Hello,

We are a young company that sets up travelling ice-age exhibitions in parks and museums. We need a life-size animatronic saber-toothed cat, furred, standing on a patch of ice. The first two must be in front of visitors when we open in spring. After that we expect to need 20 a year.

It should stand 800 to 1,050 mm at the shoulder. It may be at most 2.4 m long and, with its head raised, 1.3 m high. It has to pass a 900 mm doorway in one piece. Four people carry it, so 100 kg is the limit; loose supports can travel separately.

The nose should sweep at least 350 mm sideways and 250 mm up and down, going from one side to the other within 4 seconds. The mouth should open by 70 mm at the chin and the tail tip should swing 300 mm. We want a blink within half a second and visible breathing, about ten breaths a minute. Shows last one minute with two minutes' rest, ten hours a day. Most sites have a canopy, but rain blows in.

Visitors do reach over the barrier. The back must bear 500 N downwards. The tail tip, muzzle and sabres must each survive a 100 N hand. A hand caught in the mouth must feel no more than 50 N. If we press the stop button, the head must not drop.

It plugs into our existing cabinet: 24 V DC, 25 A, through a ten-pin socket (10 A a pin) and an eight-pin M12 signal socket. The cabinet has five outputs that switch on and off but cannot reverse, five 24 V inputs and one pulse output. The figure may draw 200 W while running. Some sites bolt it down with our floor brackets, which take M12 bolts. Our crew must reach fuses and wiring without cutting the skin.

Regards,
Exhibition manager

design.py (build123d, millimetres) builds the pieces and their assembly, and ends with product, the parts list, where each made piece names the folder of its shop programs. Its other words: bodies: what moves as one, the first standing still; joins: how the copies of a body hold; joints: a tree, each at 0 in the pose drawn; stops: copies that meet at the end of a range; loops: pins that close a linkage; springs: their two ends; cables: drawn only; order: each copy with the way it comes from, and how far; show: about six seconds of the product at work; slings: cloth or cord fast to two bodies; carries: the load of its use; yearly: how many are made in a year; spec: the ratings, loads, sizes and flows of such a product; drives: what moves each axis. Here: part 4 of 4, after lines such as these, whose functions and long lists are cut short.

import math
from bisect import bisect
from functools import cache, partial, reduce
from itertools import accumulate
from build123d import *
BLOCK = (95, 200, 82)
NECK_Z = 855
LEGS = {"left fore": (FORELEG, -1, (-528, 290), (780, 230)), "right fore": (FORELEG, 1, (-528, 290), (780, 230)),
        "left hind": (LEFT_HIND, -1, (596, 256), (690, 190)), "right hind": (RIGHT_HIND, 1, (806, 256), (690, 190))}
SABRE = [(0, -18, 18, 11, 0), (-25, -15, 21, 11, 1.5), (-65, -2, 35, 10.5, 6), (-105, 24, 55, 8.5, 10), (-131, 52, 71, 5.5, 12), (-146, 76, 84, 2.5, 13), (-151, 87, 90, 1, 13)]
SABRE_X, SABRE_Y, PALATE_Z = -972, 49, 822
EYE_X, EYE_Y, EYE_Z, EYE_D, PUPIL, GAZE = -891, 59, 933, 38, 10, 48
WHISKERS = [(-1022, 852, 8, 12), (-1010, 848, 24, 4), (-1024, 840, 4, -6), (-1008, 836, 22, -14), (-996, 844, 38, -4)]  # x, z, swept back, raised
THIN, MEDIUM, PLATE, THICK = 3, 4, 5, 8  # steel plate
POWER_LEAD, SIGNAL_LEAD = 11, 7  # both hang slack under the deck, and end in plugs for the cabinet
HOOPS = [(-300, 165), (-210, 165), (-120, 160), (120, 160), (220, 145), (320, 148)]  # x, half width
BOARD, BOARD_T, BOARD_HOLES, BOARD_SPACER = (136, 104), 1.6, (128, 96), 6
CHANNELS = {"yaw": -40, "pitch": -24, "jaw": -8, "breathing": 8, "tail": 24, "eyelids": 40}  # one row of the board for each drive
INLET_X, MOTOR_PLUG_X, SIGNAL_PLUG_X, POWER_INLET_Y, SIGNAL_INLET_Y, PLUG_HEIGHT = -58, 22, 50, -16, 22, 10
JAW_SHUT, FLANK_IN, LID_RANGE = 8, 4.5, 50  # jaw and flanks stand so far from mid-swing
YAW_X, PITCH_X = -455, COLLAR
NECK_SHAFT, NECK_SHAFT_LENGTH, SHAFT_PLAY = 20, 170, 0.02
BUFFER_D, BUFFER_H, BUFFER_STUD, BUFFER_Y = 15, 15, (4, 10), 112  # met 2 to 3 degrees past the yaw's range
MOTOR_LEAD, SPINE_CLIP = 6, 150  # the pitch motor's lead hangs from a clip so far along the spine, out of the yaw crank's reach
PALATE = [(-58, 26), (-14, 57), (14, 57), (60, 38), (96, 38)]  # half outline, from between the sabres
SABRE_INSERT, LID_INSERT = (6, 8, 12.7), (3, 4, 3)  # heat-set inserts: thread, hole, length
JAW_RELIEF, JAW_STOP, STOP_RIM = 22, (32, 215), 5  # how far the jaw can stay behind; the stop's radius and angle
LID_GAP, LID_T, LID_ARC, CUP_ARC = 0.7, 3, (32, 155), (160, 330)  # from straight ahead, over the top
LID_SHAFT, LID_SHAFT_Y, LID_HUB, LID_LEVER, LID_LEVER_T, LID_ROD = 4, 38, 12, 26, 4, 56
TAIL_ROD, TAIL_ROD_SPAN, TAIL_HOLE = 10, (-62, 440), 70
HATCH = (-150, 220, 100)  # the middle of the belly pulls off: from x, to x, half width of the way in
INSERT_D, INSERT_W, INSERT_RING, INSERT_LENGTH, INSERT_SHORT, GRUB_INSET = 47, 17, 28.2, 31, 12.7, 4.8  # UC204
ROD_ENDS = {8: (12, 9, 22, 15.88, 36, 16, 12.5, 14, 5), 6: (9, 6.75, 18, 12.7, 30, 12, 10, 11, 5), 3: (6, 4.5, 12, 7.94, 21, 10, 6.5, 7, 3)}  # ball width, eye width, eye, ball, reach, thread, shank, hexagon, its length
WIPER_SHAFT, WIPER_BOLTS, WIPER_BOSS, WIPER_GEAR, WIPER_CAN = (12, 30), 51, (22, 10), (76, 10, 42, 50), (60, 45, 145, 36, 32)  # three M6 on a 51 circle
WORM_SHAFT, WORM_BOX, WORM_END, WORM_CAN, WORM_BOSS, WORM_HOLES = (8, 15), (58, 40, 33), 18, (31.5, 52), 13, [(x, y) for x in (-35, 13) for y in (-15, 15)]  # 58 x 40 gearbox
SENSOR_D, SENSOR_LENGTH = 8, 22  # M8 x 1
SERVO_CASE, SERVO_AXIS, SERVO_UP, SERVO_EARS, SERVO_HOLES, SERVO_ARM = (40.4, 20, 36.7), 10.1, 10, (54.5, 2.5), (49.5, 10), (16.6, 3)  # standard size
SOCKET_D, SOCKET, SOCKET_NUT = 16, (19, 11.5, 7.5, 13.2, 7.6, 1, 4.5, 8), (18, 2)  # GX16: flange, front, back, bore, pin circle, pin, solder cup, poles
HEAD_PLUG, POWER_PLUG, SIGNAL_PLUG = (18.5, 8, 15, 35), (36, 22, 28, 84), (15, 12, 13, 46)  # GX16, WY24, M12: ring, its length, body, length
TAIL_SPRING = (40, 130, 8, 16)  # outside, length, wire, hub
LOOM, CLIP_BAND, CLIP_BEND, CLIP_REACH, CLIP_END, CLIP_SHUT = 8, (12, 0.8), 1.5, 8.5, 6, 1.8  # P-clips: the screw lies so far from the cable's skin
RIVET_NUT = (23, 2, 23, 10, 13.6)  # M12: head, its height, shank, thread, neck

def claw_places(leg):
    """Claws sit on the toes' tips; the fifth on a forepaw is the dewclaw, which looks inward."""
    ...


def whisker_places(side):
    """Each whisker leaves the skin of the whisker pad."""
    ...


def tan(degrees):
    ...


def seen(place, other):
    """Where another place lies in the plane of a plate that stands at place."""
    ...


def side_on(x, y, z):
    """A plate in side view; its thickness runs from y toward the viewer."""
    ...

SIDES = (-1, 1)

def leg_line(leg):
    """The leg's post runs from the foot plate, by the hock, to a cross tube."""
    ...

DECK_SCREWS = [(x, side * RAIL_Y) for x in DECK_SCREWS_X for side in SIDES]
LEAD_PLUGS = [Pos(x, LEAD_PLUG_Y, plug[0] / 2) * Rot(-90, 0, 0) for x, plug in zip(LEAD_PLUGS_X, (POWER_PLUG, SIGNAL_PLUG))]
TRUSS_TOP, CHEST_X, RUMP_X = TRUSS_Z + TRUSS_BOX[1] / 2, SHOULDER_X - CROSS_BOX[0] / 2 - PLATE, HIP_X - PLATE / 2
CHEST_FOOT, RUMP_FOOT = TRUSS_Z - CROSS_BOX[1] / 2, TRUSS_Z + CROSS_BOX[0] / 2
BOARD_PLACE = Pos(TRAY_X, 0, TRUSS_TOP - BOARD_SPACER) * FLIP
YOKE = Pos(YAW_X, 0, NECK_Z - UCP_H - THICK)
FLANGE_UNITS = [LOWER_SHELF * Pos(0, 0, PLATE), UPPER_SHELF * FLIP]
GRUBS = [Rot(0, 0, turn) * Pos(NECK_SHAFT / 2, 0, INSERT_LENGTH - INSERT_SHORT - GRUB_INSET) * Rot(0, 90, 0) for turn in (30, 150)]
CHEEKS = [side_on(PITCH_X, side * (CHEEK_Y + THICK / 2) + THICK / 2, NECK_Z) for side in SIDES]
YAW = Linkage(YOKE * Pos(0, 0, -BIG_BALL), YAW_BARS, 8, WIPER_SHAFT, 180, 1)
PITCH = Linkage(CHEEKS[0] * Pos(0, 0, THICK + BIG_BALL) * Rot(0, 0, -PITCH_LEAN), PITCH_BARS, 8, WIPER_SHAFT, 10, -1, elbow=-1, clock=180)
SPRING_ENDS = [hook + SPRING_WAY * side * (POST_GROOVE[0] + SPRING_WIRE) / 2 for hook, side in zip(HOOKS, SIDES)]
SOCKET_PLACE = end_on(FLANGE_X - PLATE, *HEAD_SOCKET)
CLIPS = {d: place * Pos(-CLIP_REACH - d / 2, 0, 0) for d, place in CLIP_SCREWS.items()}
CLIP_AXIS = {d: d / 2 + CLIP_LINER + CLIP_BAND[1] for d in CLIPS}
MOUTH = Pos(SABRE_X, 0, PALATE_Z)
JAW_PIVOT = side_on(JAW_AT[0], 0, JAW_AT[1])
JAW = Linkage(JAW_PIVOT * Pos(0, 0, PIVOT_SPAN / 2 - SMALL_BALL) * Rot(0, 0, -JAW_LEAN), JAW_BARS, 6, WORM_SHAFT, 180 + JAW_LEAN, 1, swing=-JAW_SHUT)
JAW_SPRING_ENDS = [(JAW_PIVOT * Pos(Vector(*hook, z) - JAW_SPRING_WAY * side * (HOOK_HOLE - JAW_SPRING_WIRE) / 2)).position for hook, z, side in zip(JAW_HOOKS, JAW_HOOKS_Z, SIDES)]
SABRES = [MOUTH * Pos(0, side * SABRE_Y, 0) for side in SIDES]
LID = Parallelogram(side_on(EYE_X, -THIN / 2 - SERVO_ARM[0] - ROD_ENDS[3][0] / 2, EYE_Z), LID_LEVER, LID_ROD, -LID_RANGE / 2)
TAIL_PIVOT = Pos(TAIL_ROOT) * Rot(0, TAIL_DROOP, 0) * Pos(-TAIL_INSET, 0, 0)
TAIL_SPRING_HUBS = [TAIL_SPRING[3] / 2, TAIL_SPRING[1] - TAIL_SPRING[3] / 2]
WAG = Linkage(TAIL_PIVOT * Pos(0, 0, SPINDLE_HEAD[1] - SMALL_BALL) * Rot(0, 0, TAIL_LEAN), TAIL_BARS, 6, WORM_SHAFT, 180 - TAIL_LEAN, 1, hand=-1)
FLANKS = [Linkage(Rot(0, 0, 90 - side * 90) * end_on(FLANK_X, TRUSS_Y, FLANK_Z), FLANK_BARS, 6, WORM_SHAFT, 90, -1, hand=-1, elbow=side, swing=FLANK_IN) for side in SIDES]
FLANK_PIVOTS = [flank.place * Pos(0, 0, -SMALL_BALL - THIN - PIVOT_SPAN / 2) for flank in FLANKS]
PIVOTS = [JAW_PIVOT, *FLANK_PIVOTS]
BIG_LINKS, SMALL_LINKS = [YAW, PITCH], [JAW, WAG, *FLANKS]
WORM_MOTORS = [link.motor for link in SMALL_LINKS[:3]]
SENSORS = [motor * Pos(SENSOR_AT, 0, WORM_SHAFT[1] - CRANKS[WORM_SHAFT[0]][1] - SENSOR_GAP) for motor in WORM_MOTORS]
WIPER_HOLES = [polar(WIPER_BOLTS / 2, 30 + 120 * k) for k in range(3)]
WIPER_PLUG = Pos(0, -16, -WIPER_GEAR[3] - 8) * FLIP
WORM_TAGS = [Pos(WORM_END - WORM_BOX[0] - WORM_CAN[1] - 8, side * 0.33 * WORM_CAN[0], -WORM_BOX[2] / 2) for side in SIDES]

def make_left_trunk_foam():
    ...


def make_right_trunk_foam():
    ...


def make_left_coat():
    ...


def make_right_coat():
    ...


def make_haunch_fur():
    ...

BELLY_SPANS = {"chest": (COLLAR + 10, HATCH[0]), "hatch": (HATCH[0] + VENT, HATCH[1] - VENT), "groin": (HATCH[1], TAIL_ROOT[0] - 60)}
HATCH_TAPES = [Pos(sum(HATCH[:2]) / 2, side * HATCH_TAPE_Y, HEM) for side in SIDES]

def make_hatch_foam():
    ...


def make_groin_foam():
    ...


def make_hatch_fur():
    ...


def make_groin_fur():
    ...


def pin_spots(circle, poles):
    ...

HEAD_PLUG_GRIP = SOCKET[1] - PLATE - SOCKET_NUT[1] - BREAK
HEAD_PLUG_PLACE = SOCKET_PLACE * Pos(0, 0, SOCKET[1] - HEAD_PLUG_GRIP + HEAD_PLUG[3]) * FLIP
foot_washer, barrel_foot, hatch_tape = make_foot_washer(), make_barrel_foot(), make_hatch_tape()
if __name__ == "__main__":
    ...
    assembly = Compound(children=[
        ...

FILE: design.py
        Pos() * make_hatch_foam(),  # Hatch foam-1
        Pos() * make_hatch_fur(),  # Hatch fur-1
        *[place * hatch_tape for place in HATCH_TAPES],  # Hatch tape
        Pos() * make_groin_foam(),  # Groin foam-1
        Pos() * make_groin_fur(),  # Groin fur-1
        Pos() * make_left_trunk_foam(),  # Left trunk foam-1
        Pos() * make_right_trunk_foam(),  # Right trunk foam-1
        Pos() * make_left_coat(),  # Left coat-1
        Pos() * make_right_coat(),  # Right coat-1
        Pos() * make_haunch_fur(),  # Haunch fur-1
    ])


# ---- The product ----
def copies(name, *numbers):
    """Names of copies: the first so many, or those from one number to another."""
    return [f"{name}-{k}" for k in range(*((1, *numbers)[-2:-1] or (1,)), (numbers or (1,))[-1] + 1)]


def one(*names):
    return [f"{name}-1" for name in names]


def point(place, *local):
    return [round(v, 3) + 0 for v in (place * Pos(*local)).position]


def way(place, *local):
    """A direction of a place, its z if none is given."""
    return [round(v, 6) + 0 for v in (place * Pos(*(local or (0, 0, 1)))).position - place.position]


def made(material, finish, *names, **more):
    return {name: {"folder": name.lower().replace(" ", "_"), "material": material, "finish": finish, **more} for name in names}


def standard(kinds):
    return {name: {"bought": kind} for kind, names in kinds.items() for name in names.split(", ")}


def unit(kind, material, finish, grams, **more):
    return {"bought": kind, "material": material, "finish": finish, "grams": grams, **more}


def thread(d, pitch, start, end, male=False):
    return {"male": male, "d": d, "pitch": pitch, "from": list(start), "to": list(end)}


def rod_end_pieces(name, d, pitch, load, body, ball):
    kind, (reach, length) = f"female rod end M{d}, right-hand, bore {d}, {load} kN", ROD_ENDS[d][4:6]
    return {f"{name} rod end": unit(kind, "zinc steel", "zinc steel", body, threads=[thread(d, pitch, (0, 0, -reach), (0, 0, length - reach))]), f"{name} rod ball": unit(kind, "bearing steel", "chrome", ball)}


def bearing_unit_pieces(name, kind, grams):
    return {f"{name} housing": unit(kind, "cast iron", "green paint", grams), f"{name} outer ring": unit(kind, "bearing steel 100Cr6 with rubber seals", "bright steel", 88),
            f"{name} inner ring": unit(kind, "bearing steel 100Cr6", "bright steel", 70, threads=[thread(6, 1, point(grub), point(grub, 0, 0, (INSERT_RING - NECK_SHAFT) / 2)) for grub in GRUBS]),
            f"{name} grub screw": unit(kind, "steel", "blackened steel", 1, threads=[thread(6, 1, (0, 0, 0), (0, 0, -5), True)])}


def worm_motor_pieces(name, rating, shafts, grams):
    kind = f"worm gear motor 24 V {rating}, 58 x 40, {shafts}"
    return {f"{name} gearbox": unit(kind, "zinc alloy", "zinc alloy", 230, threads=[thread(4, 0.7, (x, y, 0), (x, y, -6)) for x, y in WORM_HOLES]), f"{name} motor": unit(kind, "nickel steel", "nickel", 160),
            f"{name} motor tags": unit(kind, "brass", "brass", 0.22), f"{name} motor shaft": unit(kind, "steel", "steel", grams)}


def clip_pieces(clip, liner, d, grams):
    kind = f"P-clip {d} mm, band 12 wide, rubber-lined steel, M5"
    return {clip: unit(kind, "zinc steel", "zinc steel", grams[0]), liner: unit(kind, "rubber", "black rubber", grams[1], flexible=True)}


def joined(how, *rows):
    """Each row: copies, and the copies that each of them is joined to."""
    return [[a, b, how] for first, second in rows for a in first for b in second]


def paired(how, first, second):
    return [[a, b, how] for a, b in zip(first, second)]


def hinge(name, on, moves, place, limits=None, sense=1):
    return {"name": name, "type": "hinge", "on": on, "moves": moves, "at": point(place), "axis": way(place, 0, 0, sense), **({"range": list(limits)} if limits else {})}


def put(names, direction=None, travel=None, *onward):
    """The way out of its place, and further straight moves if there are any."""
    moves = {"path": [[round(travel * v, 3) for v in direction], *map(list, onward)]} if onward else {"from": list(direction), "travel": travel} if direction else {}
    return {"put": names if isinstance(names, list) else [names], **moves}


def each(names, *moves):
    return [put(name, *moves) for name in names]


def group(name, *steps):
    return {"group": name, "steps": list(steps)}


STEEL, STRONG_STEEL, PRIMER, ZINC = "mild steel S235", "structural steel S355", "dark grey paint", "zinc steel"
TAWNY, CREAM, CHARCOAL, FLESH, BLACK, IVORY, ICE = "#ad967b fabric", "#cdc2b2 fabric", "#5f5852 fabric", "#9c3f48 plastic", "#2a2424 plastic", "#f1ead8 paint", "#a5dcf2 plastic"
FRONT, REAR, LEFT, RIGHT, BELOW, ABOVE = (-1, 0, 0), (1, 0, 0), (0, -1, 0), (0, 1, 0), (0, 0, -1), (0, 0, 1)
HOOP_NAMES = ["Withers hoop", "Shoulder hoop", "Chest hoop", "Flank hoop", "Loin hoop", "Hip hoop"]
RIB_NAMES = ["Nape rib", "Cheek rib", "Brow rib"]
LEG_NAMES = ["Left foreleg", "Right foreleg", "Left hind leg", "Right hind leg"]
LEG_POSTS = [one("Left fore post"), one("Right fore post"), one("Left shank", "Left thigh"), one("Right shank", "Right thigh")]
CLAWS = [copies("Claw", 1, 5), copies("Claw", 6, 10), copies("Claw", 11, 14), copies("Claw", 15, 18)]
RIB_COPIES = [copy for name in RIB_NAMES for copy in copies(name, 2)]
HEAD_FOAM, TRUNK_FOAM, COATS = one("Left head foam", "Right head foam"), one("Left trunk foam", "Right trunk foam"), one("Left coat", "Right coat")
TAIL_FOAM, TAIL_FUR = one("Left tail foam", "Right tail foam"), one("Left tail fur", "Right tail fur")
HEAD_FUR, SLEEVES, EARS = one("Left cheek fur", "Right cheek fur", "Crown fur", "Throat fur"), one("Left neck sleeve", "Right neck sleeve"), one("Left ear", "Right ear")
NECK_MOTOR = "wiper-type worm gear motor 24 V 60 W 10 rpm, 9 N m, keyed shaft 12 mm, IP65, with park switch and thermal cut-out"
HEAD_CONNECTOR = "panel socket GX16, 8 pins of 5 A, solder cups sleeved"
SERVO = "hobby servo standard 55 g, metal gears, 1 N m, with potentiometer"

PIECES = {
    **made(STEEL, PRIMER, "Front member", "Left rail", "Right rail", "Rail nose", "Cross member", "Foot pad", "Foot plate", "Left fore post", "Right fore post", "Left shank", "Left thigh", "Right shank", "Right thigh",
           "Shoulder tube", "Hip tube", "Longeron", "Chest bulkhead", "Rump bulkhead", "Spine", "Board tray", "Lower shelf", "Upper shelf", "Shelf post", "Yoke", "Hub", "Pitch motor plate",
           "Fork tube", "Neck beam", "Neck flange", "Pivot barrel", "Breath post", "Flank lever", "Flank rib", "Flank slat", "Skull flange", "Skull plate", *RIB_NAMES, "Palate plate",
           "Jaw cheek", "Jaw plate", "Tail gusset", "Tail stop", "Neck hoop", "Barrel foot"),
    **made(STRONG_STEEL, PRIMER, *HOOP_NAMES, "Tail plate"),
    **made(STEEL, PRIMER, "Spring lug", threads=[thread(8, 1.25, (0, 0, 0), (0, 0, THICK))]),
    **made(STEEL, PRIMER, "Fork cheek", threads=[thread(8, 1.25, *(point(seen(CHEEKS[0], PITCH.ends[1]), 0, 0, z) for z in (0, THICK)))]),
    **made(STRONG_STEEL, ZINC, "Neck crank", "Jaw lever", "Tail spindle", "Tail lever", "Clutch cap"),
    **made("phenolic laminate", "brown plastic", "Friction washer"),
    **made(STEEL, ZINC, "Small crank", "Bearing cap"),
    **made("alloy steel 42CrMo4", ZINC, "Tail stub", "Tail rod"),
    **made("stainless steel 303", "stainless steel", "Neck shaft", "Spring post", "Jaw pin", "Flank pin", "Neck pin spacer", "Jaw pin spacer", "Bearing spacer", "Lid shaft"),
    **made("stainless steel 303", "stainless steel", "Crank spacer", "Lever spacer", folder="small_pin_spacer"),
    **made("aluminium 6061-T6", "aluminium", "Tail housing"),
    **made("stainless steel 304", "stainless steel", "Neck spring", "Jaw spring"),
    **made("plywood", "#d5e6ee paint", "Deck"),
    **made("FR4", "green plastic", "Junction board"),
    **made("foam", ICE, "Ice"),
    **made("foam", TAWNY, "Left trunk foam", "Right trunk foam", "Left head foam", "Right head foam", "Left ear", "Right ear"),
    **made("foam", CREAM, "Chest foam", "Hatch foam", "Groin foam", "Chin", *(f"{leg} {half}" for leg in LEG_NAMES for half in ("outside", "inside"))),
    **made("foam", CHARCOAL, "Left tail foam", "Right tail foam"),
    **made("fabric", TAWNY, "Left coat", "Right coat", "Haunch fur", "Left cheek fur", "Right cheek fur", "Crown fur", "Left neck sleeve", "Right neck sleeve"),
    **made("fabric", CREAM, "Chest fur", "Hatch fur", "Groin fur", "Throat fur", *(f"{leg} {half} fur" for leg in LEG_NAMES for half in ("outer", "inner"))),
    **made("fabric", CHARCOAL, "Left tail fur", "Right tail fur"),
    **made("silicone", FLESH, "Mouth lining", "Lower gum", "Tongue"),
    **made("PA12", IVORY, "Left sabre", "Right sabre"),
    **made("resin", IVORY, "Upper teeth", "Lower teeth"),
    **made("resin", BLACK, "Claw"),
    **made("PA12", BLACK, "Left eyelid", "Right eyelid", "Left eye cup", "Right eye cup", "Nose", "Wrist pad"),
    # Every machine screw that has no lock nut is set with medium thread locker
    **standard({"TAPPING 4.2x19": "Deck screw, Lead clip screw", "ISO4017 M10x20": "Foot bolt", "ISO4017 M10x40": "Pillow block bolt", "ISO4017 M10x30": "Flange unit bolt", "ISO2338 4x12": "Sabre dowel",
                "ISO7089 M3": "Servo washer", "ISO7089 M8": "Pivot washer", "ISO7089 M10": "Pillow block washer", "ISO4762 M3x6": "Threadlocked servo screw", "ISO4762 M5x8": "Clip screw, Threadlocked barrel screw", "ISO4762 M6x30": "Jaw lever pin",
                "ISO4762 M3x10": "Servo pin", "ISO4762 M3x12": "Board screw", "ISO4762 M3x16": "Eye cup screw, Lid pin", "ISO4762 M6x16": "Neck motor screw", "ISO4762 M6x20": "Crank pin",
                "ISO4762 M6x12": "Sabre screw, Jaw stop", "ISO4762 M6x25": "Lever pin", "ISO4762 M8x16": "Threadlocked skull screw", "ISO4762 M8x25": "Neck pin, Spring post screw", "ISO7380 M4x8": "Threadlocked motor screw", "ISO7380 M4x12": "Tail housing screw",
                "ISO7380 M6x12": "Threadlocked clutch screw", "INSERT M3x3": "Eyelid insert", "ISO4026 M3x4": "Eyelid screw", "ISO4026 M4x6": "Small crank screw", "ISO4026 M5x6": "Neck crank screw", "ISO4026 M6x8": "Hub screw, Tail rod screw",
                "ISO10511 M3": "Eye cup nut, Lid nut", "ISO7040 M6": "Lever nut, Jaw stop nut", "ISO7040 M8": "Pivot nut", "ISO7040 M10": "Flange unit nut, Pillow block nut, Spindle nut",
                "ISO4035 M3": "Lid jam nut", "ISO4035 M6": "Small jam nut", "ISO4035 M8": "Neck jam nut", "ISO4035 M8x1": "Home switch nut", "BEARING 6201": "Tail bearing outer ring, Tail bearing inner ring",
                **{f"ROD M{link.size}x{link.stud_length}": f"{name} push rod" for name, link in (("Yaw", YAW), ("Pitch", PITCH), ("Long", JAW), ("Flank", FLANKS[0]), ("Lid", LID))}}),
    **rod_end_pieces("Neck", 8, 1.25, 10, 32.7, 10.3), **rod_end_pieces("Small", 6, 1, 6.8, 19.6, 5.4), **rod_end_pieces("Lid", 3, 0.5, 2.4, 4.5, 1.5),
    **bearing_unit_pieces("Flange unit", "four-bolt ball bearing unit UCF204, bore 20, sealed, locked by two grub screws", 450),
    **bearing_unit_pieces("Pillow block", "ball bearing pillow block UCP204, bore 20, sealed, locked by two grub screws", 500),
    "Neck motor": unit(NECK_MOTOR, "aluminium and steel", "black paint", 1250, threads=[thread(6, 1, (x, y, 0), (x, y, -WIPER_GEAR[1] - 2)) for x, y, _ in WIPER_HOLES]),
    "Neck motor shaft": unit(NECK_MOTOR, "steel", "bright steel", 62),
    "Neck key": unit("square-ended parallel key DIN6885 B 4 x 4 x 16, steel C45", "steel C45", "bright steel", 2),
    **worm_motor_pieces("Jaw", "30 rpm, 1.8 N m", "shaft 8 mm", 18.7), **worm_motor_pieces("Tail", "10 rpm, 3.5 N m", "shaft 8 mm", 18.7),
    **worm_motor_pieces("Breathing", "10 rpm, 3.5 N m", "two 8 mm shafts", 24),
    "Servo": unit(SERVO, "plastic", "black plastic", 52), "Servo arm": unit(SERVO, "aluminium", "aluminium", 3, threads=[thread(3, 0.5, (0, LID_LEVER, SERVO_ARM[0]), (0, LID_LEVER, SERVO_ARM[0] - SERVO_ARM[1]))]),
    "Home switch": unit("inductive proximity switch M8 x 1, 24 V, NPN, 2 mm, IP67", "brass, nickel plated", "nickel", 12, threads=[thread(SENSOR_D, 1, (0, 0, 0), (0, 0, -SENSOR_LENGTH), True)]),
    "Pivot bush": unit("flanged sintered bush 10 x 16 x 10, flange 22 x 3", "sintered bronze", "bronze", 11.6),
    "Power plug": unit("DC power inlet plug 24 V, WY24, keyed, 10 pins of 10 A, IP67, with cable clamp", "zinc alloy, nickel plated", "nickel", 120),
    "Signal plug": unit("moulded signal plug M12 A, 8 pins, IP67", "plastic", "black plastic", 18),
    "Head socket": unit(HEAD_CONNECTOR, "zinc alloy, nickel plated", "nickel", 11.7, threads=[thread(SOCKET_D, 1, (0, 0, 0), (0, 0, SOCKET[1]), True)]),
    "Head socket nut": unit(HEAD_CONNECTOR, "brass, nickel plated", "nickel", 1.4, threads=[thread(SOCKET_D, 1, (0, 0, PLATE), (0, 0, PLATE + SOCKET_NUT[1]))]),
    "Head plug": unit("cable plug GX16, keyed, 8 pins of 5 A, with cable clamp", "zinc alloy, nickel plated", "nickel", 17, threads=[thread(SOCKET_D, 1, (0, 0, HEAD_PLUG[3]), (0, 0, HEAD_PLUG[3] - HEAD_PLUG_GRIP))]),
    "Tail spring": unit("flexible spring coupling 40 x 130, close-wound wire 8, hubs with bore 10 and M6 set screws", "stainless spring steel", "stainless steel", 780,
                        threads=[thread(6, 1, (-TAIL_SPRING[0] / 2, 0, z), (-TAIL_ROD / 2, 0, z)) for z in TAIL_SPRING_HUBS]),
    "Disc spring": unit("disc spring 31.5 x 16.3 x 1.25 to DIN 2093 B, free height 2.15, fitted at 1.6 with 1640 N", "spring steel 51CrV4", "phosphated, dark grey", 5.6),
    "Sabre insert": unit("brass heat-set insert M6 x 12.7, for a hole of 8", "brass", "brass", 2.6, threads=[thread(6, 1, (0, 0, 0), (0, 0, -SABRE_INSERT[2]))]),
    "Foot washer": unit("heavy washer DIN7349 M10, 25 x 4", "zinc steel", "zinc steel", 12.7),
    "Hatch tape": unit("hook-and-loop tape 25 mm, mated pair, cut to length", "nylon fabric", "white fabric", 6),
    "Conduit": unit("flexible PVC cable conduit 22 x 1.2, cut to length", "PVC", "black plastic", 55, flexible=True),
    **clip_pieces("Cable clip", "Clip liner", LOOM, (4.9, 0.9)), **clip_pieces("Power lead clip", "Power clip liner", POWER_LEAD, (5.7, 1.2)), **clip_pieces("Signal lead clip", "Signal clip liner", SIGNAL_LEAD, (4.6, 0.8)),
    **clip_pieces("Motor lead clip", "Motor clip liner", MOTOR_LEAD, (4.4, 0.7)),
    "Anchor nut": unit("blind rivet nut M12, flat head, sheet 1-4, steel", "zinc steel", "zinc steel", 18, threads=[thread(12, 1.75, (0, 0, RIVET_NUT[3] - RIVET_NUT[2]), (0, 0, -RIVET_NUT[2]))]),
    "Buffer": unit("rubber buffer 15 x 15, one stud M4 x 10", "rubber on steel", "black rubber", 6, threads=[thread(BUFFER_STUD[0], 0.7, (0, 0, 0), (0, 0, -BUFFER_STUD[1]), True)]),
    "Board spacer": unit("round spacer M3 x 6, bore 3.2, outside 6, nylon", "nylon", "white plastic", 0.2),
    "Eye": unit("acrylic animal eye, ball 38 mm, amber", "acrylic", "#d08a1e plastic", 34, inside="black plastic"),
    "Whisker": unit("tapered nylon whisker 1.5, cut to length", "nylon", "white plastic", 0.2, flexible=True),
    "Block": unit("concrete paver 200 x 95 x 82", "concrete", "#8d8a84 paint", 3400)}

BODIES = {
    "frame": one("Deck"),
    "yoke": [*one("Yoke", "Hub", "Hub screw", "Neck shaft", "Pitch motor plate", "Spring lug", "Neck spring", "Neck hoop"), "Spring post-2", "Spring post screw-2", *copies("Pillow block nut", 4),
             *copies("Flange unit inner ring", 2), *copies("Flange unit grub screw", 4), *copies("Pillow block housing", 2),
             *copies("Pillow block outer ring", 2), *copies("Pillow block washer", 4), *copies("Pillow block bolt", 4), "Neck motor-2", *copies("Neck motor screw", 4, 6), "Neck rod ball-2", "Neck pin spacer-2", "Neck pin-2"],
    "head": [*copies("Fork cheek", 2), *copies("Hub", 2, 3), *copies("Hub screw", 2, 3), "Neck shaft-2", *copies("Pillow block inner ring", 2), *copies("Pillow block grub screw", 4), "Neck rod ball-4", "Neck pin spacer-4", "Neck pin-4",
             *one("Head socket", "Head socket nut", "Head plug"), *HEAD_FUR, *EARS, *copies("Sabre dowel", 2), *copies("Servo washer", 4),
             *one("Fork tube", "Neck beam", "Neck flange", "Spring post", "Spring post screw", "Skull flange", "Skull plate", "Palate plate", "Mouth lining", "Upper teeth", "Left sabre", "Right sabre", "Pivot barrel", "Jaw gearbox", "Jaw motor", "Jaw motor tags",
                  "Home switch", "Home switch nut", "Left eye cup", "Right eye cup", "Servo", "Nose"), *HEAD_FOAM, *RIB_COPIES, *copies("Threadlocked skull screw", 4), *copies("Sabre insert", 2), *copies("Sabre screw", 2), *copies("Pivot bush", 2),
             *copies("Threadlocked motor screw", 4), *copies("Eye cup screw", 2), *copies("Eye cup nut", 2), *copies("Eye", 2), *copies("Threadlocked servo screw", 4), *copies("Whisker", 2 * len(WHISKERS))],
    "jaw lever": one("Jaw lever", "Jaw pin", "Pivot washer", "Pivot nut", "Jaw spring"),
    "jaw": [*copies("Jaw cheek", 2), *one("Jaw plate", "Jaw stop", "Jaw stop nut", "Lower gum", "Lower teeth", "Tongue", "Chin")],
    "tail": [*one("Tail spindle", "Tail lever", "Tail stub", "Tail spring", "Tail rod", "Spindle nut", "Bearing spacer"), *copies("Tail rod screw", 3), *copies("Tail bearing inner ring", 2), *TAIL_FOAM, *TAIL_FUR,
             *one("Friction washer", "Clutch cap", "Threadlocked clutch screw"), *copies("Disc spring", 2)],
    **{f"{side} flank": [f"Flank lever-{k}", f"Flank rib-{k}", *copies("Flank slat", 3 * k - 2, 3 * k), f"Flank pin-{k}", f"Pivot washer-{k + 1}", f"Pivot nut-{k + 1}"] for k, side in enumerate(("left", "right"), 1)},
    "eyelids": [*one("Lid shaft", "Left eyelid", "Right eyelid", "Lid pin", "Lid nut"), *copies("Eyelid insert", 2), *copies("Eyelid screw", 2), "Lid rod ball-2"],
    **{f"{name} crank": [f"Neck {part}-{k}" for part in ("motor shaft", "key", "crank", "crank screw")] + [f"Neck {part}-{2 * k - 1}" for part in ("rod ball", "pin spacer", "pin")] for k, name in enumerate(("yaw", "pitch"), 1)},
    **{f"{name} crank": one(f"{name.title()} motor shaft") for name in ("jaw", "tail", "breathing")},
    "servo arm": one("Servo arm", "Servo pin", "Lid rod ball"),
    **{f"{name} rod": [f"{name.title()} push rod-1", *copies("Neck rod end", 2 * k - 1, 2 * k), *copies("Neck jam nut", 2 * k - 1, 2 * k)] for k, name in enumerate(("yaw", "pitch"), 1)},
    "eyelid rod": ["Lid push rod-1", *copies("Lid rod end", 2), *copies("Lid jam nut", 2)]}
# The small drives: the body that is rocked, its crank, its push rod
SMALL_DRIVES = [("jaw lever", "jaw crank", "Long push rod-1"), ("tail", "tail crank", "Long push rod-2"), ("left flank", "breathing crank", "Flank push rod-1"), ("right flank", "breathing crank", "Flank push rod-2")]
LEVER_PINS = [one("Jaw pin spacer", "Jaw lever pin"), *zip(copies("Lever spacer", 3), copies("Lever pin", 3))]
for number, (rocked, driver, stud) in enumerate(SMALL_DRIVES, 1):
    BODIES[rocked] += [f"Small rod ball-{2 * number}", *LEVER_PINS[number - 1], f"Lever nut-{number}"]
    BODIES[driver] += [f"Small rod ball-{2 * number - 1}", f"Crank spacer-{number}", f"Small crank-{number}", f"Small crank screw-{number}", f"Crank pin-{number}"]
    BODIES[f"{rocked} rod"] = [stud, *copies("Small rod end", 2 * number - 1, 2 * number), *copies("Small jam nut", 2 * number - 1, 2 * number)]

RAIL_COPIES, LONGERON_COPIES, BULKHEADS = one("Left rail", "Right rail"), copies("Longeron", 2), one("Chest bulkhead", "Rump bulkhead")
JOINS = [
    # MIG fillet welds
    *joined("weld", (one("Front member"), [*RAIL_COPIES, *copies("Rail nose", 2), *copies("Foot pad", 2)]), (RAIL_COPIES, copies("Cross member", 2)), (one("Shoulder tube"), one("Left fore post", "Right fore post", "Chest bulkhead")),
            (one("Hip tube"), one("Left thigh", "Right thigh", "Rump bulkhead")), (LONGERON_COPIES, one("Shoulder tube", "Hip tube", "Board tray", "Breath post", *HOOP_NAMES)),
            (one("Spine"), [*BULKHEADS, *one("Breath post", *HOOP_NAMES)]), (one("Chest bulkhead"), one("Lower shelf", "Upper shelf")), (one("Shelf post"), ["Lower shelf-1", "Longeron-2"]),
            (copies("Tail gusset", 2), one("Rump bulkhead", "Tail plate")), (one("Yoke"), one("Hub", "Pitch motor plate", "Spring lug", "Neck hoop")), (one("Fork tube"), [*copies("Fork cheek", 2), "Neck beam-1"]),
            (one("Neck beam"), one("Neck flange")), (one("Skull plate"), [*one("Skull flange", "Palate plate", "Pivot barrel"), *RIB_COPIES]), (one("Skull flange"), one("Palate plate")), (one("Jaw plate"), copies("Jaw cheek", 2)),
            (one("Tail plate"), one("Tail stop")), *((copies("Flank slat", 3 * k - 2, 3 * k), [f"Flank lever-{k}", f"Flank rib-{k}"]) for k in (1, 2))),
    *paired("weld", [*RAIL_COPIES, *copies("Foot plate", 4), *one("Left shank", "Right shank"), *copies("Barrel foot", 2), *copies("Fork cheek", 2)],
            [*copies("Foot pad", 3, 4), *(posts[0] for posts in LEG_POSTS), *one("Left thigh", "Right thigh"), *copies("Pivot barrel", 2, 3), *copies("Hub", 2, 3)]),
    *joined("rests", (one("Deck"), copies("Block", 4))),
    *joined("press", *(([f"Pivot barrel-{k}"], copies("Pivot bush", 2 * k - 1, 2 * k)) for k in (1, 2, 3)), (one("Tail housing"), copies("Tail bearing outer ring", 2))),
    *paired("crimp", RAIL_COPIES * 2, copies("Anchor nut", 4)),
    # The inserts are melted in
    *paired("press", one("Left sabre", "Right sabre", "Left eyelid", "Right eyelid"), [*copies("Sabre insert", 2), *copies("Eyelid insert", 2)]),
    # Contact adhesive on foam and fur, RTV on silicone, epoxy on resin and nylon
    *joined("glue", (one("Ice"), one("Deck")), (TRUNK_FOAM, BULKHEADS), (TAIL_FOAM, one("Tail rod")), (one("Skull plate"), one("Nose")), (one("Palate plate"), one("Mouth lining", "Upper teeth")),
            (one("Jaw plate"), one("Chin", "Lower teeth", "Lower gum")), (one("Lower gum"), one("Tongue")), (TRUNK_FOAM[1:], one("Haunch fur")), (TRUNK_FOAM, one("Chest foam", "Groin foam")),
            (HEAD_FOAM, one("Skull plate", "Crown fur", "Throat fur")), *((one(f"{leg} {half}"), one(f"{leg} {panel} fur")) for leg in LEG_NAMES for half, panel in (("outside", "outer"), ("inside", "inner"))),
            *((one(f"{leg} outside", f"{leg} inside"), posts[:1]) for leg, posts in zip(LEG_NAMES, LEG_POSTS)),
            *((one(f"{leg} outside"), one(f"{leg} inside")) for leg in LEG_NAMES), *(([half], copies("Whisker", 5 * k + 1, 5 * k + 5)) for k, half in enumerate(HEAD_FOAM)),
            *((one(f"{leg} {half}"), [claws[k] for k in toes if k < len(claws)]) for leg, claws in zip(LEG_NAMES, CLAWS) for half, toes in (("inside", (0, 2, 4)), ("outside", (1, 3))))),
    *paired("glue", [*TRUNK_FOAM, *TAIL_FOAM, *HEAD_FOAM, *HEAD_FUR[:2], *one("Left eye cup", "Right eye cup", "Chest foam", "Hatch foam", "Groin foam", "Left foreleg outside", "Right foreleg outside")],
            [*COATS, *TAIL_FUR, *HEAD_FUR[:2], *EARS, *copies("Eye", 2), *one("Chest fur", "Hatch fur", "Groin fur"), *copies("Wrist pad", 2)]),
    *paired("glue", one("Left sabre", "Right sabre"), copies("Sabre dowel", 2)), *([*pair, "glue"] for pair in (TAIL_FOAM, HEAD_FOAM, TRUNK_FOAM)),
    # The hook side of each tape is glued under the trunk, the loop side onto the hatch
    *paired("glue", TRUNK_FOAM, copies("Hatch tape", 2)), *joined("glue", (one("Hatch foam"), copies("Hatch tape", 2))),
    # Seams of the fur. The sleeve is basted to the head's panels by hand, and is unpicked there to take the head off.
    *([*pair, "sew"] for pair in (COATS, TAIL_FUR, SLEEVES)), *joined("sew", (COATS, one("Chest fur", "Groin fur")), (HEAD_FUR[:2], HEAD_FUR[2:]), (SLEEVES, HEAD_FUR[2:])),
    *paired("sew", SLEEVES * 2, [*COATS, *HEAD_FUR[:2]]), *([*one(f"{leg} outer fur", f"{leg} inner fur"), "sew"] for leg in LEG_NAMES)]

# Each rocked body: its linkage, the name of its push rod, its crank
ROCKED = {"yoke": (YAW, "yaw", "yaw crank"), "head": (PITCH, "pitch", "pitch crank"), "eyelids": (LID, "eyelid", "servo arm"), **{body: (link, body, driver) for (body, driver, _), link in zip(SMALL_DRIVES, SMALL_LINKS)}}
JOINTS = [
    hinge("neck yaw", "frame", "yoke", YOKE, YAW.limits),
    hinge("neck pitch", "yoke", "head", side_on(PITCH_X, 0, NECK_Z), PITCH.limits, -1),
    hinge("jaw", "head", "jaw lever", JAW_PIVOT, JAW.limits),
    hinge("jaw relief", "jaw lever", "jaw", JAW_PIVOT, (0, JAW_RELIEF)),
    hinge("eyelids", "head", "eyelids", side_on(EYE_X, 0, EYE_Z), (0, LID_RANGE)),
    hinge("tail", "frame", "tail", TAIL_PIVOT, WAG.limits),
    *(hinge(f"{side} flank", "frame", f"{side} flank", pivot, FLANKS[0].limits) for side, pivot in zip(("left", "right"), FLANK_PIVOTS)),
    *(hinge(driver, on, driver, link.crank) for driver, on, link in (("yaw crank", "frame", YAW), ("pitch crank", "yoke", PITCH), ("jaw crank", "head", JAW), ("tail crank", "frame", WAG), ("breathing crank", "frame", FLANKS[0]))),
    hinge("servo arm", "head", "servo arm", LID.shaft, (0, LID_RANGE)),
    *(hinge(f"{name} rod", driver, f"{name} rod", link.ends[0]) for link, name, driver in ROCKED.values())]
LOOPS = [{"between": [f"{name} rod", body], "at": point(link.ends[1]), "axis": way(link.place)} for body, (link, name, _) in ROCKED.items()]


def push_rod(name, link, stud, prefix, first):
    """Jam nuts and rod ends go on their stud from both ends."""
    ends = [(first + k, way(end, -1, 0, 0)) for k, end in enumerate(link.ends)]
    return group(name, put(stud), *(put(f"{prefix} jam nut-{k}", out, 25) for k, out in ends), *(put([f"{prefix} rod end-{k}", f"{prefix} rod ball-{k}"], out, 20) for k, out in ends))


def neck_linkage(k, name, link, side_way, *rod_moves):
    """Crank, push rod and pins of a neck drive."""
    out, back = way(link.place), way(link.place, 0, 0, -link.side)
    return [push_rod(name, link, f"{name.split()[0].title()} push rod-1", "Neck", 2 * k - 1),
            put(f"Neck key-{k}", out, 18), put(f"Neck crank-{k}", out, 14), put(f"Neck crank screw-{k}", way(link.crank, 1, 0, 0), 12), put(f"Neck pin spacer-{2 * k - 1}", out, 10),
            put(f"@{name}", *rod_moves), put(f"Neck pin spacer-{2 * k}", side_way, 40), put(f"Neck pin-{2 * k - 1}", out, 28), put(f"Neck pin-{2 * k}", back, 28)]


def small_linkage(k, side_way):
    """Crank, push rod and pins of a small drive."""
    (name, _, stud), link, (spacer, pin) = SMALL_DRIVES[k - 1], SMALL_LINKS[k - 1], LEVER_PINS[k - 1]
    out = way(link.place)
    return [push_rod(f"{name} rod", link, stud, "Small", 2 * k - 1),
            put(f"Small crank-{k}", out, 12), put(f"Small crank screw-{k}", way(link.crank, 1, 0, 0), 10), put(f"Crank spacer-{k}", out, 10),
            put(f"@{name} rod", side_way, 40), put(spacer, side_way, 30), put(f"Crank pin-{k}", out, 22), put(pin, out, 32 if k == 1 else 27), put(f"Lever nut-{k}", way(link.place, 0, 0, -1), 9)]


def worm_drive(k, name, travel, *onward):
    """A gear motor on its plate, and its home switch."""
    back, aside = way(WORM_MOTORS[k - 1], 0, 0, -1), [(-30, 0, 0), (0, -300, 0)] * (name == "Tail")
    return [put(one(f"{name} gearbox", f"{name} motor", f"{name} motor tags", f"{name} motor shaft"), back, travel, *onward), put(copies("Threadlocked motor screw", 4 * k - 3, 4 * k), way(WORM_MOTORS[k - 1]), 10),
            put(f"Home switch-{k}", back, 24, *aside), put(f"Home switch nut-{k}", back, 36, *aside)]


def bushes(k):
    return [put(f"Pivot bush-{2 * k - 1}", way(PIVOTS[k - 1]), 10), put(f"Pivot bush-{2 * k}", way(PIVOTS[k - 1], 0, 0, -1), 10)]


def pinned(k, pin, lever, *onward):
    """The pin goes in from one side; a loose lever, the washer and the nut go on from the other."""
    return [put(pin, way(PIVOTS[k - 1], 0, 0, -1), 92, *onward), *each([*lever, f"Pivot washer-{k}", f"Pivot nut-{k}"], way(PIVOTS[k - 1]), 18)]


def bearing_unit(name, k):
    return [f"{name} {part}-{k}" for part in ("housing", "outer ring", "inner ring")] + copies(f"{name} grub screw", 2 * k - 1, 2 * k)


def flange_unit_steps(k):
    place = FLANGE_UNITS[k - 1]
    return [put(bearing_unit("Flange unit", k), FRONT, 100), put(copies("Flange unit bolt", 4 * k - 3, 4 * k), way(place, 0, 0, -1), 32), *each(copies("Flange unit nut", 4 * k - 3, 4 * k), way(place), 16)]


ORDER = [
    group("base", put("Front member-1"), put(RAIL_COPIES, ABOVE, 50), put(copies("Rail nose", 2), ABOVE, 50), put(copies("Cross member", 2), ABOVE, 50), put(copies("Foot pad", 4), ABOVE, 20),
          put(copies("Anchor nut", 4), BELOW, 25), put("Deck-1", BELOW, 20), put(copies("Deck screw", len(DECK_SCREWS)), BELOW, 22), put("Ice-1", ABOVE, 60)),
    group("armature", put("Shoulder tube-1"), put(LONGERON_COPIES, ABOVE, 40), put("Hip tube-1", REAR, 20), put(one("Left fore post", "Right fore post"), BELOW, 20), put(one("Left thigh", "Right thigh"), REAR, 20),
          put(one("Left shank", "Right shank"), BELOW, 20), put(copies("Foot plate", 4), BELOW, 20), put("Chest bulkhead-1", FRONT, 20), put("Rump bulkhead-1", ABOVE, 20), put("Shelf post-1", ABOVE, 20),
          put("Lower shelf-1", ABOVE, 5, (400, 0, 0)), put("Upper shelf-1", FRONT, 20), put("Board tray-1", ABOVE, 20), put("Breath post-1", ABOVE, 40), put("Spine-1", ABOVE, 200),
          *(put(f"{name}-1", REAR, HOOPS[2][0] - x, (0, 0, 450)) for name, (x, _) in zip(HOOP_NAMES, HOOPS[:2])), put(one(*HOOP_NAMES[2:]), ABOVE, 450),
          put(copies("Tail gusset", 2), REAR, 20), put("Tail plate-1", REAR, 20), put("Tail stop-1", way(TAIL_PIVOT), 20)),
    group("yoke", put("Yoke-1"), put("Hub-1", BELOW, 15), put(one("Pitch motor plate", "Spring lug"), ABOVE, 20), put("Neck hoop-1", ABOVE, 20),
          put(["Neck motor-2", "Neck motor shaft-2"], RIGHT, 32, (0, 0, 120)), put(copies("Neck motor screw", 4, 6), LEFT, 18)),
    group("fork", put("Fork tube-1"), put("Fork cheek-1", LEFT, 20), put("Fork cheek-2", RIGHT, 20), put("Hub-2", LEFT, 15), put("Hub-3", RIGHT, 15), put("Neck beam-1", FRONT, 20), put("Neck flange-1", FRONT, 20)),
    group("skull", put("Skull plate-1"), put("Palate plate-1", FRONT, 180), put("Pivot barrel-1", LEFT, 60), put("Skull flange-1", REAR, 20), put(RIB_COPIES[::2], LEFT, 20), put(RIB_COPIES[1::2], RIGHT, 20), *bushes(1),
          put("Head socket-1", FRONT, 30, (0, 150, 0)), put("Head socket nut-1", REAR, 10)),
    *(group(f"flank barrel {k}", put(f"Barrel foot-{k}"), put(f"Pivot barrel-{k + 1}", ABOVE, 20), *bushes(k + 1)) for k in (1, 2)),
    group("jaw", put("Jaw plate-1"), put("Jaw cheek-1", LEFT, 20), put("Jaw cheek-2", RIGHT, 20), put("Jaw stop-1", LEFT, 14), put("Jaw stop nut-1", RIGHT, 12),
          put("Lower teeth-1", ABOVE, 20), put("Lower gum-1", ABOVE, 35), put("Tongue-1", ABOVE, 20), put("Chin-1", BELOW, 20)),
    *(group(f"flank {k}", put(f"Flank lever-{k}"), put(copies("Flank slat", 3 * k - 2, 3 * k), way(pivot), 140), put(f"Flank rib-{k}", way(pivot, 0, 0, -1), 80)) for k, pivot in enumerate(FLANK_PIVOTS, 1)),
    # The friction washer goes in dry and the disc springs greased; the screw draws the cap tight on the spindle's end
    group("spindle", put("Tail spindle-1"), *each([*one("Friction washer", "Tail lever"), *copies("Disc spring", 2), *one("Clutch cap", "Threadlocked clutch screw")], way(TAIL_PIVOT), 14)),
    group("tail bearing", put("Tail housing-1"), put(one("Tail bearing outer ring", "Tail bearing inner ring"), way(TAIL_PIVOT), 40), put("Bearing spacer-1", way(TAIL_PIVOT), 30),
          put(["Tail bearing outer ring-2", "Tail bearing inner ring-2"], way(TAIL_PIVOT), 15)),
    *(group(f"{side.lower()} eye", put(f"{side} eye cup-1"), put(f"Eye-{k}", way(Rot(0, sum(CUP_ARC) / 2, 0), 1, 0, 0), 45), put(f"{side} eyelid-1", ABOVE, 45), put(f"Eyelid insert-{k}", FRONT, 6)) for k, side in enumerate(("Left", "Right"), 1)),
    *(group(f"{side.lower()} sabre", put(f"{side} sabre-1"), put(f"Sabre insert-{k}", ABOVE, 14), put(f"Sabre dowel-{k}", ABOVE, 12)) for k, side in enumerate(("Left", "Right"), 1)),
    group("mouth", put("Mouth lining-1"), put("Upper teeth-1", ABOVE, 32)),

    put(copies("Block", 4)), put("@base", ABOVE, 50), put("@armature", ABOVE, 50), put(copies("Foot washer", 16), ABOVE, 6), *each(copies("Foot bolt", 16), ABOVE, 30), {"put": one("Conduit"), "in_place": "threaded"},
    put(one("Power plug", "Signal plug"), ABOVE, 20), *(put(one(f"{lead} lead clip", f"{lead} clip liner"), BELOW, 20) for lead in ("Power", "Signal")), put(copies("Lead clip screw", 2), BELOW, 22),
    put(copies("Board spacer", 4), BELOW, 40), put("Junction board-1", BELOW, 40), put(copies("Board screw", 4), BELOW, 40),
    # Breathing
    put("@flank barrel 1", ABOVE, 5, (0, -200, 0)), put("@flank barrel 2", ABOVE, 5, (0, 200, 0)), put(copies("Threadlocked barrel screw", 4), BELOW, 42),
    put("@flank 1", LEFT, 120), *pinned(2, "Flank pin-1", [], (0, 0, 200), (-80, 0, 0), (0, -300, 0)), put("@flank 2", RIGHT, 120), *pinned(3, "Flank pin-2", [], (0, 0, 200), (80, 0, 0), (0, 300, 0)), *worm_drive(3, "Breathing", 15.5, (0, 0, 50), (0, -300, 0)), *small_linkage(3, ABOVE), *small_linkage(4, ABOVE),
    # Tail
    *worm_drive(2, "Tail", 5, way(TAIL_PIVOT, 2, 0, 0), way(TAIL_PIVOT, 0, 0, -10.5), way(TAIL_PIVOT, 200, 0, 0)), put("@tail bearing", way(TAIL_PIVOT), 40), put("Bearing cap-1", way(TAIL_PIVOT), 10), put(copies("Tail housing screw", 4), way(TAIL_PIVOT), 14),
    put("@spindle", way(TAIL_PIVOT), 55), put("Spindle nut-1", way(TAIL_PIVOT, 0, 0, -1), 20),
    put("Tail stub-1", way(TAIL_PIVOT, 1, 0, 0), 80), put("Tail rod screw-1", LEFT, 12),
    *each(one("Tail spring", "Tail rod"), way(TAIL_PIVOT, 1, 0, 0), 30), put(copies("Tail rod screw", 2, 3), way(TAIL_PIVOT), 18), *small_linkage(2, RIGHT),
    # Neck
    put(one("Motor lead clip", "Motor clip liner"), way(CLIPS[MOTOR_LEAD]), 20), put("Lead clip screw-3", way(CLIPS[MOTOR_LEAD]), 22),
    put(one("Neck motor", "Neck motor shaft"), BELOW, 45, (10, 0, 0), (0, -66, 0), (110, 0, 0), (0, 0, -290), (0, -600, 0)), *each(copies("Neck motor screw", 3), ABOVE, 34),
    *flange_unit_steps(1), put(copies("Buffer", 2), FRONT, 12), put("@yoke", FRONT, 360), *flange_unit_steps(2), put("Neck shaft-1", ABOVE, 180), put("Hub screw-1", FRONT, 12), *neck_linkage(1, "yaw rod", YAW, FRONT, FRONT, 300),
    *(put(bearing_unit("Pillow block", k), FRONT, 140) for k in (1, 2)), put(copies("Pillow block nut", 2), LEFT, 90), put(copies("Pillow block nut", 3, 4), RIGHT, 90),
    put(copies("Pillow block washer", 4), ABOVE, 10), put(copies("Pillow block bolt", 4), ABOVE, 42),
    put("@fork", FRONT, 120), put("Neck shaft-2", LEFT, 180), put(copies("Hub screw", 2, 3), FRONT, 12), *neck_linkage(2, "pitch rod", PITCH, ABOVE, LEFT, 26, (-300, 0, 0)),
    put(copies("Spring post", 2), RIGHT, 20), put(copies("Spring post screw", 2), RIGHT, 27), put("Neck spring-1", RIGHT, 30),
    put(one("Cable clip", "Clip liner"), REAR, 2, (0, 300, 0)), put("Clip screw-1", REAR, 22, (0, 300, 0)),
    # Head
    put("@skull", FRONT, 30), *each(copies("Threadlocked skull screw", 4), FRONT, 34), put("Head plug-1", REAR, 8, (0, 0, -100)), *worm_drive(1, "Jaw", 15.5), put("@mouth", BELOW, 30), *each(["@left sabre", "@right sabre"], BELOW, 20), put(copies("Sabre screw", 2), ABOVE, 14),
    put("@jaw", BELOW, 120), *pinned(1, "Jaw pin-1", one("Jaw lever")), *small_linkage(1, ABOVE), put("Jaw spring-1", LEFT, 30),
    put(one("Servo", "Servo arm"), LEFT, 32), put(copies("Servo washer", 4), LEFT, 10), put(copies("Threadlocked servo screw", 4), LEFT, 10), put("Lid shaft-1", LEFT, 60), put("@left eye", LEFT, 60), put("@right eye", RIGHT, 60),
    put(copies("Eye cup screw", 2), LEFT, 18), put(copies("Eye cup nut", 2), RIGHT, 10), put(copies("Eyelid screw", 2), FRONT, 10),
    push_rod("eyelid rod", LID, "Lid push rod-1", "Lid", 1), put("@eyelid rod", ABOVE, 12, (-150, 0, 0)), put(one("Servo pin", "Lid pin"), LEFT, 18), put("Lid nut-1", RIGHT, 8),
    # Foam and fur
    put("Nose-1", FRONT, 20), *(put(name, side, 200) for pair in (HEAD_FOAM, TAIL_FOAM, TAIL_FUR) for name, side in zip(pair, (LEFT, RIGHT))),
    put("Crown fur-1", ABOVE, 60), put("Throat fur-1", BELOW, 60), *(put(name, side, 150) for pair in (HEAD_FUR[:2], EARS) for name, side in zip(pair, (LEFT, RIGHT))),
    *(put(f"Whisker-{k}", way(place, 1, 0, 0), 20) for k, place in enumerate(whisker_places(-1) + whisker_places(1), 1)),
    *(put(f"{name} {half}-1", (0, side * LEGS[leg][1], 0), 140) for name, leg in zip(LEG_NAMES, LEGS) for half, side in (("inside", -1), ("outside", 1))),
    *(put(f"{name} {half} fur-1", (0, side * LEGS[leg][1], 0), 140) for name, leg in zip(LEG_NAMES, LEGS) for half, side in (("inner", -1), ("outer", 1))),
    *(put(claw, way(place, -1, 0, 0), 20) for claws, leg in zip(CLAWS, LEGS) for claw, place in zip(claws, claw_places(leg))), put(copies("Wrist pad", 2), REAR, 30),
    *(group(part, put(f"{part.title()} foam-1"), put(f"{part.title()} fur-1", BELOW, 120), *[put(copies("Hatch tape", 2), ABOVE, 10)] * (part == "hatch")) for part in BELLY_SPANS),
    put("@chest", REAR, 400, (0, -600, 0)), put("@groin", FRONT, 380, (0, -600, 0)),
    *(put(name, side, 320) for pair in (TRUNK_FOAM, COATS, SLEEVES) for name, side in zip(pair, (LEFT, RIGHT))), put("Haunch fur-1", REAR, 100), put("@hatch", BELOW, 100)]


def cable(d, finish, *corners):
    """A cable through corners that are rounded to four diameters. A body's name among them carries the corners after it."""
    body, spots, through = "frame", [], []
    for corner in corners:
        if isinstance(corner, str):
            body = corner
        else:
            spots.append((body, Vector(corner)))
    for k, (body, here) in enumerate(spots):
        come, go = here - spots[max(k - 1, 0)][1], spots[min(k + 1, len(spots) - 1)][1] - here
        lead = min(4 * d * tan(come.get_angle(go) / 2), come.length / (1.05 + (k > 1)), go.length / (1.05 + (k < len(spots) - 2))) if come.length and go.length else 0
        through += [[body, point(Pos(here + step.normalized() * sign * lead)), way(Pos(), *step.normalized())] for sign, step in ((-1, come), (1, go)) if step.length]
    return {"d": d, "finish": finish, "through": through}


def from_plug(x, y, lane):
    """From a plug under the board down to a lane."""
    plug = (BOARD_PLACE * Pos(x, y, BOARD_T + PLUG_HEIGHT)).position
    return [plug, (plug.X, plug.Y, lane)]


def into(place, lead, *local):
    """Straight into a socket or onto a tag."""
    return [(place * Pos(Vector(local or (0, 0, 1)) * step)).position for step in (lead, 0)]


def feed(d, plug, inlet, aside):
    """From its plug along the floor, slack up to its clip under the deck, through a drip loop, up the right foreleg, and along the belly to the board."""
    foot, top = (spot + Vector(0, aside, 0) for spot in leg_line("right fore"))
    start, (x, y, z), lane = plug.position, (CLIPS[d] * Pos(0, 0, CLIP_AXIS[d])).position, from_plug(INLET_X, inlet, FEED_LANE)[::-1]
    turn, drip = SLACK_Y - 10 * d, BLOCK[2] - 5 * d
    return cable(d, "black rubber", start, start - Vector(0, 30, 0), (start.X, start.Y - 110, d / 2), (start.X, turn, d / 2), (x, turn, d / 2), (x, y - 140, d / 2), (x, y - 35, z), (x, y + 35, z),
                 (x, y + 105, drip), (foot.X, foot.Y, drip), foot, top, (top.X, top.Y, FEED_ARCH + aside), (top.X, -inlet, FEED_ARCH + aside),
                 (FRONT_RISE, -inlet, UPPER_LANE), (HATCH[0], -inlet, UPPER_LANE), (BELLY_RISE, -inlet, FEED_LANE), *lane)


def forward(x, row, lane, aside=0):
    """From a plug, under the breathing motor's post, toward the chest."""
    y = -CHANNELS[row] - aside
    return [*from_plug(x, -y, lane), (BELLY_RISE, y, lane), (HATCH[0] + 10, y, UPPER_LANE)]


def to_yoke():
    """Up to the spine, forward under it through the clip, and in a loose loop down to the pitch motor's plug."""
    rear, front = ((CLIPS[MOTOR_LEAD] * Pos(0, run, CLIP_AXIS[MOTOR_LEAD])).position for run in SPINE_RUN)
    return [*forward(MOTOR_PLUG_X, "pitch", LANE)[:-1], (rear.X, -CHANNELS["pitch"], UPPER_LANE), rear, front, "yoke", YOKE_LOOP, *into(PITCH.motor * WIPER_PLUG, 30)]

def to_head(x, row, lane, seat, aside=0):
    """Up through the clip on the chest bulkhead, and in a loose loop under the neck's two axes to the head's plug. seat: its place in clip and plug."""
    (a, b, low), (c, d, high) = (CLIPS[LOOM] * Pos(0, 0, CLIP_AXIS[LOOM])).position + Vector(seat), HEAD_PLUG_PLACE.position + Vector(0, seat[1], seat[0])
    return [*forward(x, row, lane, aside), (FRONT_RISE + 40, -CHANNELS[row] - aside, UPPER_LANE), (FRONT_RISE - 30, b, TRUSS_TOP + 15), (a, b, TRUSS_TOP + 15), (a, b, low + 22),
            (a, d, NECK_LOOP - 20), (CHEST_X - 45, d, NECK_LOOP), "head", (c + 90, d, NECK_LOOP), (c + 30, d, high), (c, d, high)]


def from_socket(pole, ahead, y, z):
    """From a solder cup of the head's socket, forward, and up beside the skull plate."""
    _, _, back, _, circle, _, cup, poles = SOCKET
    start = (SOCKET_PLACE * Pos(pin_spots(circle, poles)[pole] - Vector(0, 0, back + cup))).position
    return ["head", start, start - Vector(ahead, 0, 0), (start.X - ahead, y, PALATE_Z), (start.X - ahead, y, z)]


def to_rump(x, lane, y, aside=0):
    """From a plug, toward the rump bulkhead."""
    start = from_plug(x, CHANNELS["tail"] + aside, lane)
    return [*start, (HATCH[1] - 15, start[0].Y, lane), (HATCH[1] + 10, start[0].Y, UPPER_LANE + 5), (RUMP_X - 110, y, UPPER_LANE + 5)]


FEED_LANE, LOW_LANE, LANE, UPPER_LANE, FEED_ARCH = 512, 524, 534, 560, 622  # heights of the harness
BELLY_RISE, FRONT_RISE, NECK_LOOP, SLACK_Y = -50, -280, 722, -60
SPINE_RUN, YOKE_LOOP = (-130, 16), (-365, 40, 910)  # the pitch motor's lead: along the spine, from its clip; top of its loop
WIRES = list(zip(SIDES, ("red rubber", "black rubber"), WORM_TAGS))
CABLES = [
    feed(POWER_LEAD, LEAD_PLUGS[0], POWER_INLET_Y, 3.8), feed(SIGNAL_LEAD, LEAD_PLUGS[1], SIGNAL_INLET_Y, -5.5),
    cable(MOTOR_LEAD, "black rubber", *forward(MOTOR_PLUG_X, "yaw", LANE), ((YAW.motor * WIPER_PLUG).position.X + 30, -CHANNELS["yaw"], UPPER_LANE), ((YAW.motor * WIPER_PLUG).position.X, -CHANNELS["yaw"], FEED_ARCH),
          *into(YAW.motor * WIPER_PLUG, 50)),
    cable(MOTOR_LEAD, "black rubber", *to_yoke()),
    *(cable(2, finish, *to_head(MOTOR_PLUG_X, "jaw", LANE, (1.8, 1.1 * side), 2 * side)) for side, finish, _ in WIRES),
    cable(3, "grey rubber", *to_head(SIGNAL_PLUG_X, "jaw", LOW_LANE, (-1, -1.6), 6)), cable(3, "orange rubber", *to_head(SIGNAL_PLUG_X, "eyelids", LOW_LANE, (-1, 1.6))),
    *(cable(2, finish, *from_socket(4 + (side > 0), 14 + 2 * side, 42, (JAW.motor * tag).position.Z), (JAW.motor * tag * Pos(-16, 0, -24)).position, *into(JAW.motor * tag, 16, -1, 0, 0)) for side, finish, tag in WIRES),
    cable(3, "grey rubber", *from_socket(1, 22, 48, SENSORS[0].position.Z), *into(SENSORS[0] * Pos(0, 0, -SENSOR_LENGTH - 4), 26, 0, 0, -1)),
    cable(3, "orange rubber", *from_socket(7, 28, 54, EYE_Z), (LID.motor * Pos(-SERVO_CASE[0] - 6, 0, -52)).position,
          *into(LID.motor * Pos(SERVO_AXIS - SERVO_CASE[0], 0, SERVO_UP - SERVO_CASE[2] + 4), 15.7, -1, 0, 0)),
    *(cable(2, finish, *from_plug(MOTOR_PLUG_X, CHANNELS["breathing"] + 2 * side, LANE), *into(FLANKS[0].motor * tag, FLANKS[0].motor.position.Z + tag.position.X - LANE, -1, 0, 0)) for side, finish, tag in WIRES),
    cable(3, "grey rubber", *from_plug(SIGNAL_PLUG_X, CHANNELS["breathing"] + 6, LOW_LANE), *((SENSORS[2].position.X + SENSOR_LENGTH + 17, -40, z) for z in (LOW_LANE, SENSORS[2].position.Z)),
          *into(SENSORS[2] * Pos(0, 0, -SENSOR_LENGTH - 4), 13, 0, 0, -1)),
    *(cable(2, finish, *to_rump(MOTOR_PLUG_X, LANE, -18 + 2 * side, 2 * side), (RUMP_X - 20, -18 + 2 * side, RUMP_FOOT + 50), (WAG.motor * tag * Pos(-9, 0, -24)).position, *into(WAG.motor * tag, 9, -1, 0, 0)) for side, finish, tag in WIRES),
    cable(3, "grey rubber", *to_rump(SIGNAL_PLUG_X, LOW_LANE, -28, 6), *into(SENSORS[1] * Pos(0, 0, -SENSOR_LENGTH - 4), 60, 0, 0, -1))]

product = {
    "name": "Animatronic saber-toothed cat",
    "yearly": 20,
    "pieces": PIECES,
    "bodies": BODIES,
    "joins": JOINS,
    "joints": JOINTS,
    "loops": LOOPS,
    "stops": [{"joint": "jaw relief", "at": at, "between": one("Jaw stop", "Jaw lever")} for at in (0, JAW_RELIEF)],
    # The sleeve is about 200 long from seam to seam and spans 115; the neck's whole stroke asks 35 to 215 of it, and its knitted backing gives the last 7 %
    "slings": [[sleeve, "frame", "head"] for sleeve in SLEEVES],
    "drives": [{"joint": "yaw crank", "by": one("Neck motor", "Neck motor shaft"), "rated": 9, "peak": 25, "speed": 60},
               {"joint": "pitch crank", "by": ["Neck motor-2", "Neck motor shaft-2"], "rated": 9, "peak": 25, "speed": 60},
               {"joint": "jaw crank", "by": one("Jaw gearbox", "Jaw motor shaft"), "rated": 1.8, "peak": 4, "speed": 180},
               {"joint": "tail crank", "by": one("Tail gearbox", "Tail motor shaft"), "rated": 3.5, "peak": 7, "speed": 60},
               {"joint": "breathing crank", "by": one("Breathing gearbox", "Breathing motor shaft"), "rated": 3.5, "peak": 7, "speed": 60},
               {"joint": "servo arm", "by": one("Servo", "Servo arm"), "rated": 0.3, "peak": 1, "speed": 300}],
    "springs": [{"copy": "Neck spring-1", "from": ["head", point(Pos(SPRING_ENDS[0]))], "to": ["yoke", point(Pos(SPRING_ENDS[1]))]},
                {"copy": "Jaw spring-1", "from": ["jaw lever", point(Pos(JAW_SPRING_ENDS[0]))], "to": ["jaw", point(Pos(JAW_SPRING_ENDS[1]))]}],
    # Supply: 24 V, 25 A from the cabinet, which holds the controller, the stop button that drops all motors, and one switched channel for each motor.
    # Each channel has a 7.5 A fuse ahead of its core, and trips when its motor draws over its rated current for 0.2 s, as when the head is held.
    # Power plug (10 A a pin) and 11 mm lead (10 x 1 mm2) to J1 (10 A a pin): three cores 0 V for the 21.5 A of five stalled motors, two cores 24 V for switches and servo, five channels.
    # Signal plug and 7 mm lead to J2: five home signals, the servo's pulse, 0 V. Both leads are drawn up the conduit with their contacts crimped on, which then click into their housings.
    # Yaw and pitch motors, 2.5 A, 7 A stalled: F1, F2 (4 A), J3, J4, four cores each with the park switch, and a plug at the motor.
    # Jaw, breathing and tail motors, 0.6 A, 2.5 A stalled: F3 to F5 (1 A), J5 to J7, two wires each; their home switches: J8 to J10, three cores each. Each motor is fitted with its lead and plug on it.
    # 5 V, 2 A from U1 behind F6 (1 A): the eyelid servo with its potentiometer, J11, three cores in a four-way plug, which fits none of the switches' 24 V sockets. The worms hold, so there are no brakes.
    # The eight cores of jaw motor, jaw switch and servo part at the head's plug (5 A a pin).
    # A show of a minute is followed by a rest of two: the motors lose about 25 W in the mean, which the air from the belly's vents and the walls carry off at 10 K.
    # The figure carries 24 V only; mains, earth and residual-current breaker end in the cabinet.
    "cables": CABLES,
    "order": ORDER,
    "show": [{"move": {"servo arm": LID_RANGE}, "seconds": 0.3},
             {"move": {"servo arm": 0}, "seconds": 0.3},
             {"move": {"yaw crank": 90, "tail crank": 90, "breathing crank": 90}, "seconds": 1.5},
             {"move": {"yaw crank": 180, "tail crank": 180, "breathing crank": 180, "pitch crank": 90, "jaw crank": 160}, "seconds": 1.5},
             {"move": {"yaw crank": 270, "tail crank": 270, "breathing crank": 270, "pitch crank": 180, "jaw crank": 420}, "seconds": 1.5},
             {"move": {"yaw crank": 360, "tail crank": 360, "breathing crank": 360, "pitch crank": 270, "jaw crank": 680}, "seconds": 1.5}],
    "carries": [{"on": one("Spine"), "newtons": 500}],
    "spec": {"grams": 87600, "volts": 24, "watts": 200,
             # A visitor's hand on the tip of the tail, on the muzzle and on a sabre
             "loads": [{"on": "Tail rod-1", "newtons": 100, "way": way(TAIL_PIVOT, 0, 0, -1), "at": point(TAIL_PIVOT, TAIL_ROD_SPAN[1], 0, 0)},
                       {"on": "Palate plate-1", "newtons": 100, "way": list(RIGHT), "at": point(MOUTH, PALATE[0][0], 0, 0)},
                       {"on": "Left sabre-1", "newtons": 100, "way": list(RIGHT), "at": point(SABRES[0], SABRE[3][2], -SABRE[3][4], SABRE[3][0])}]}}
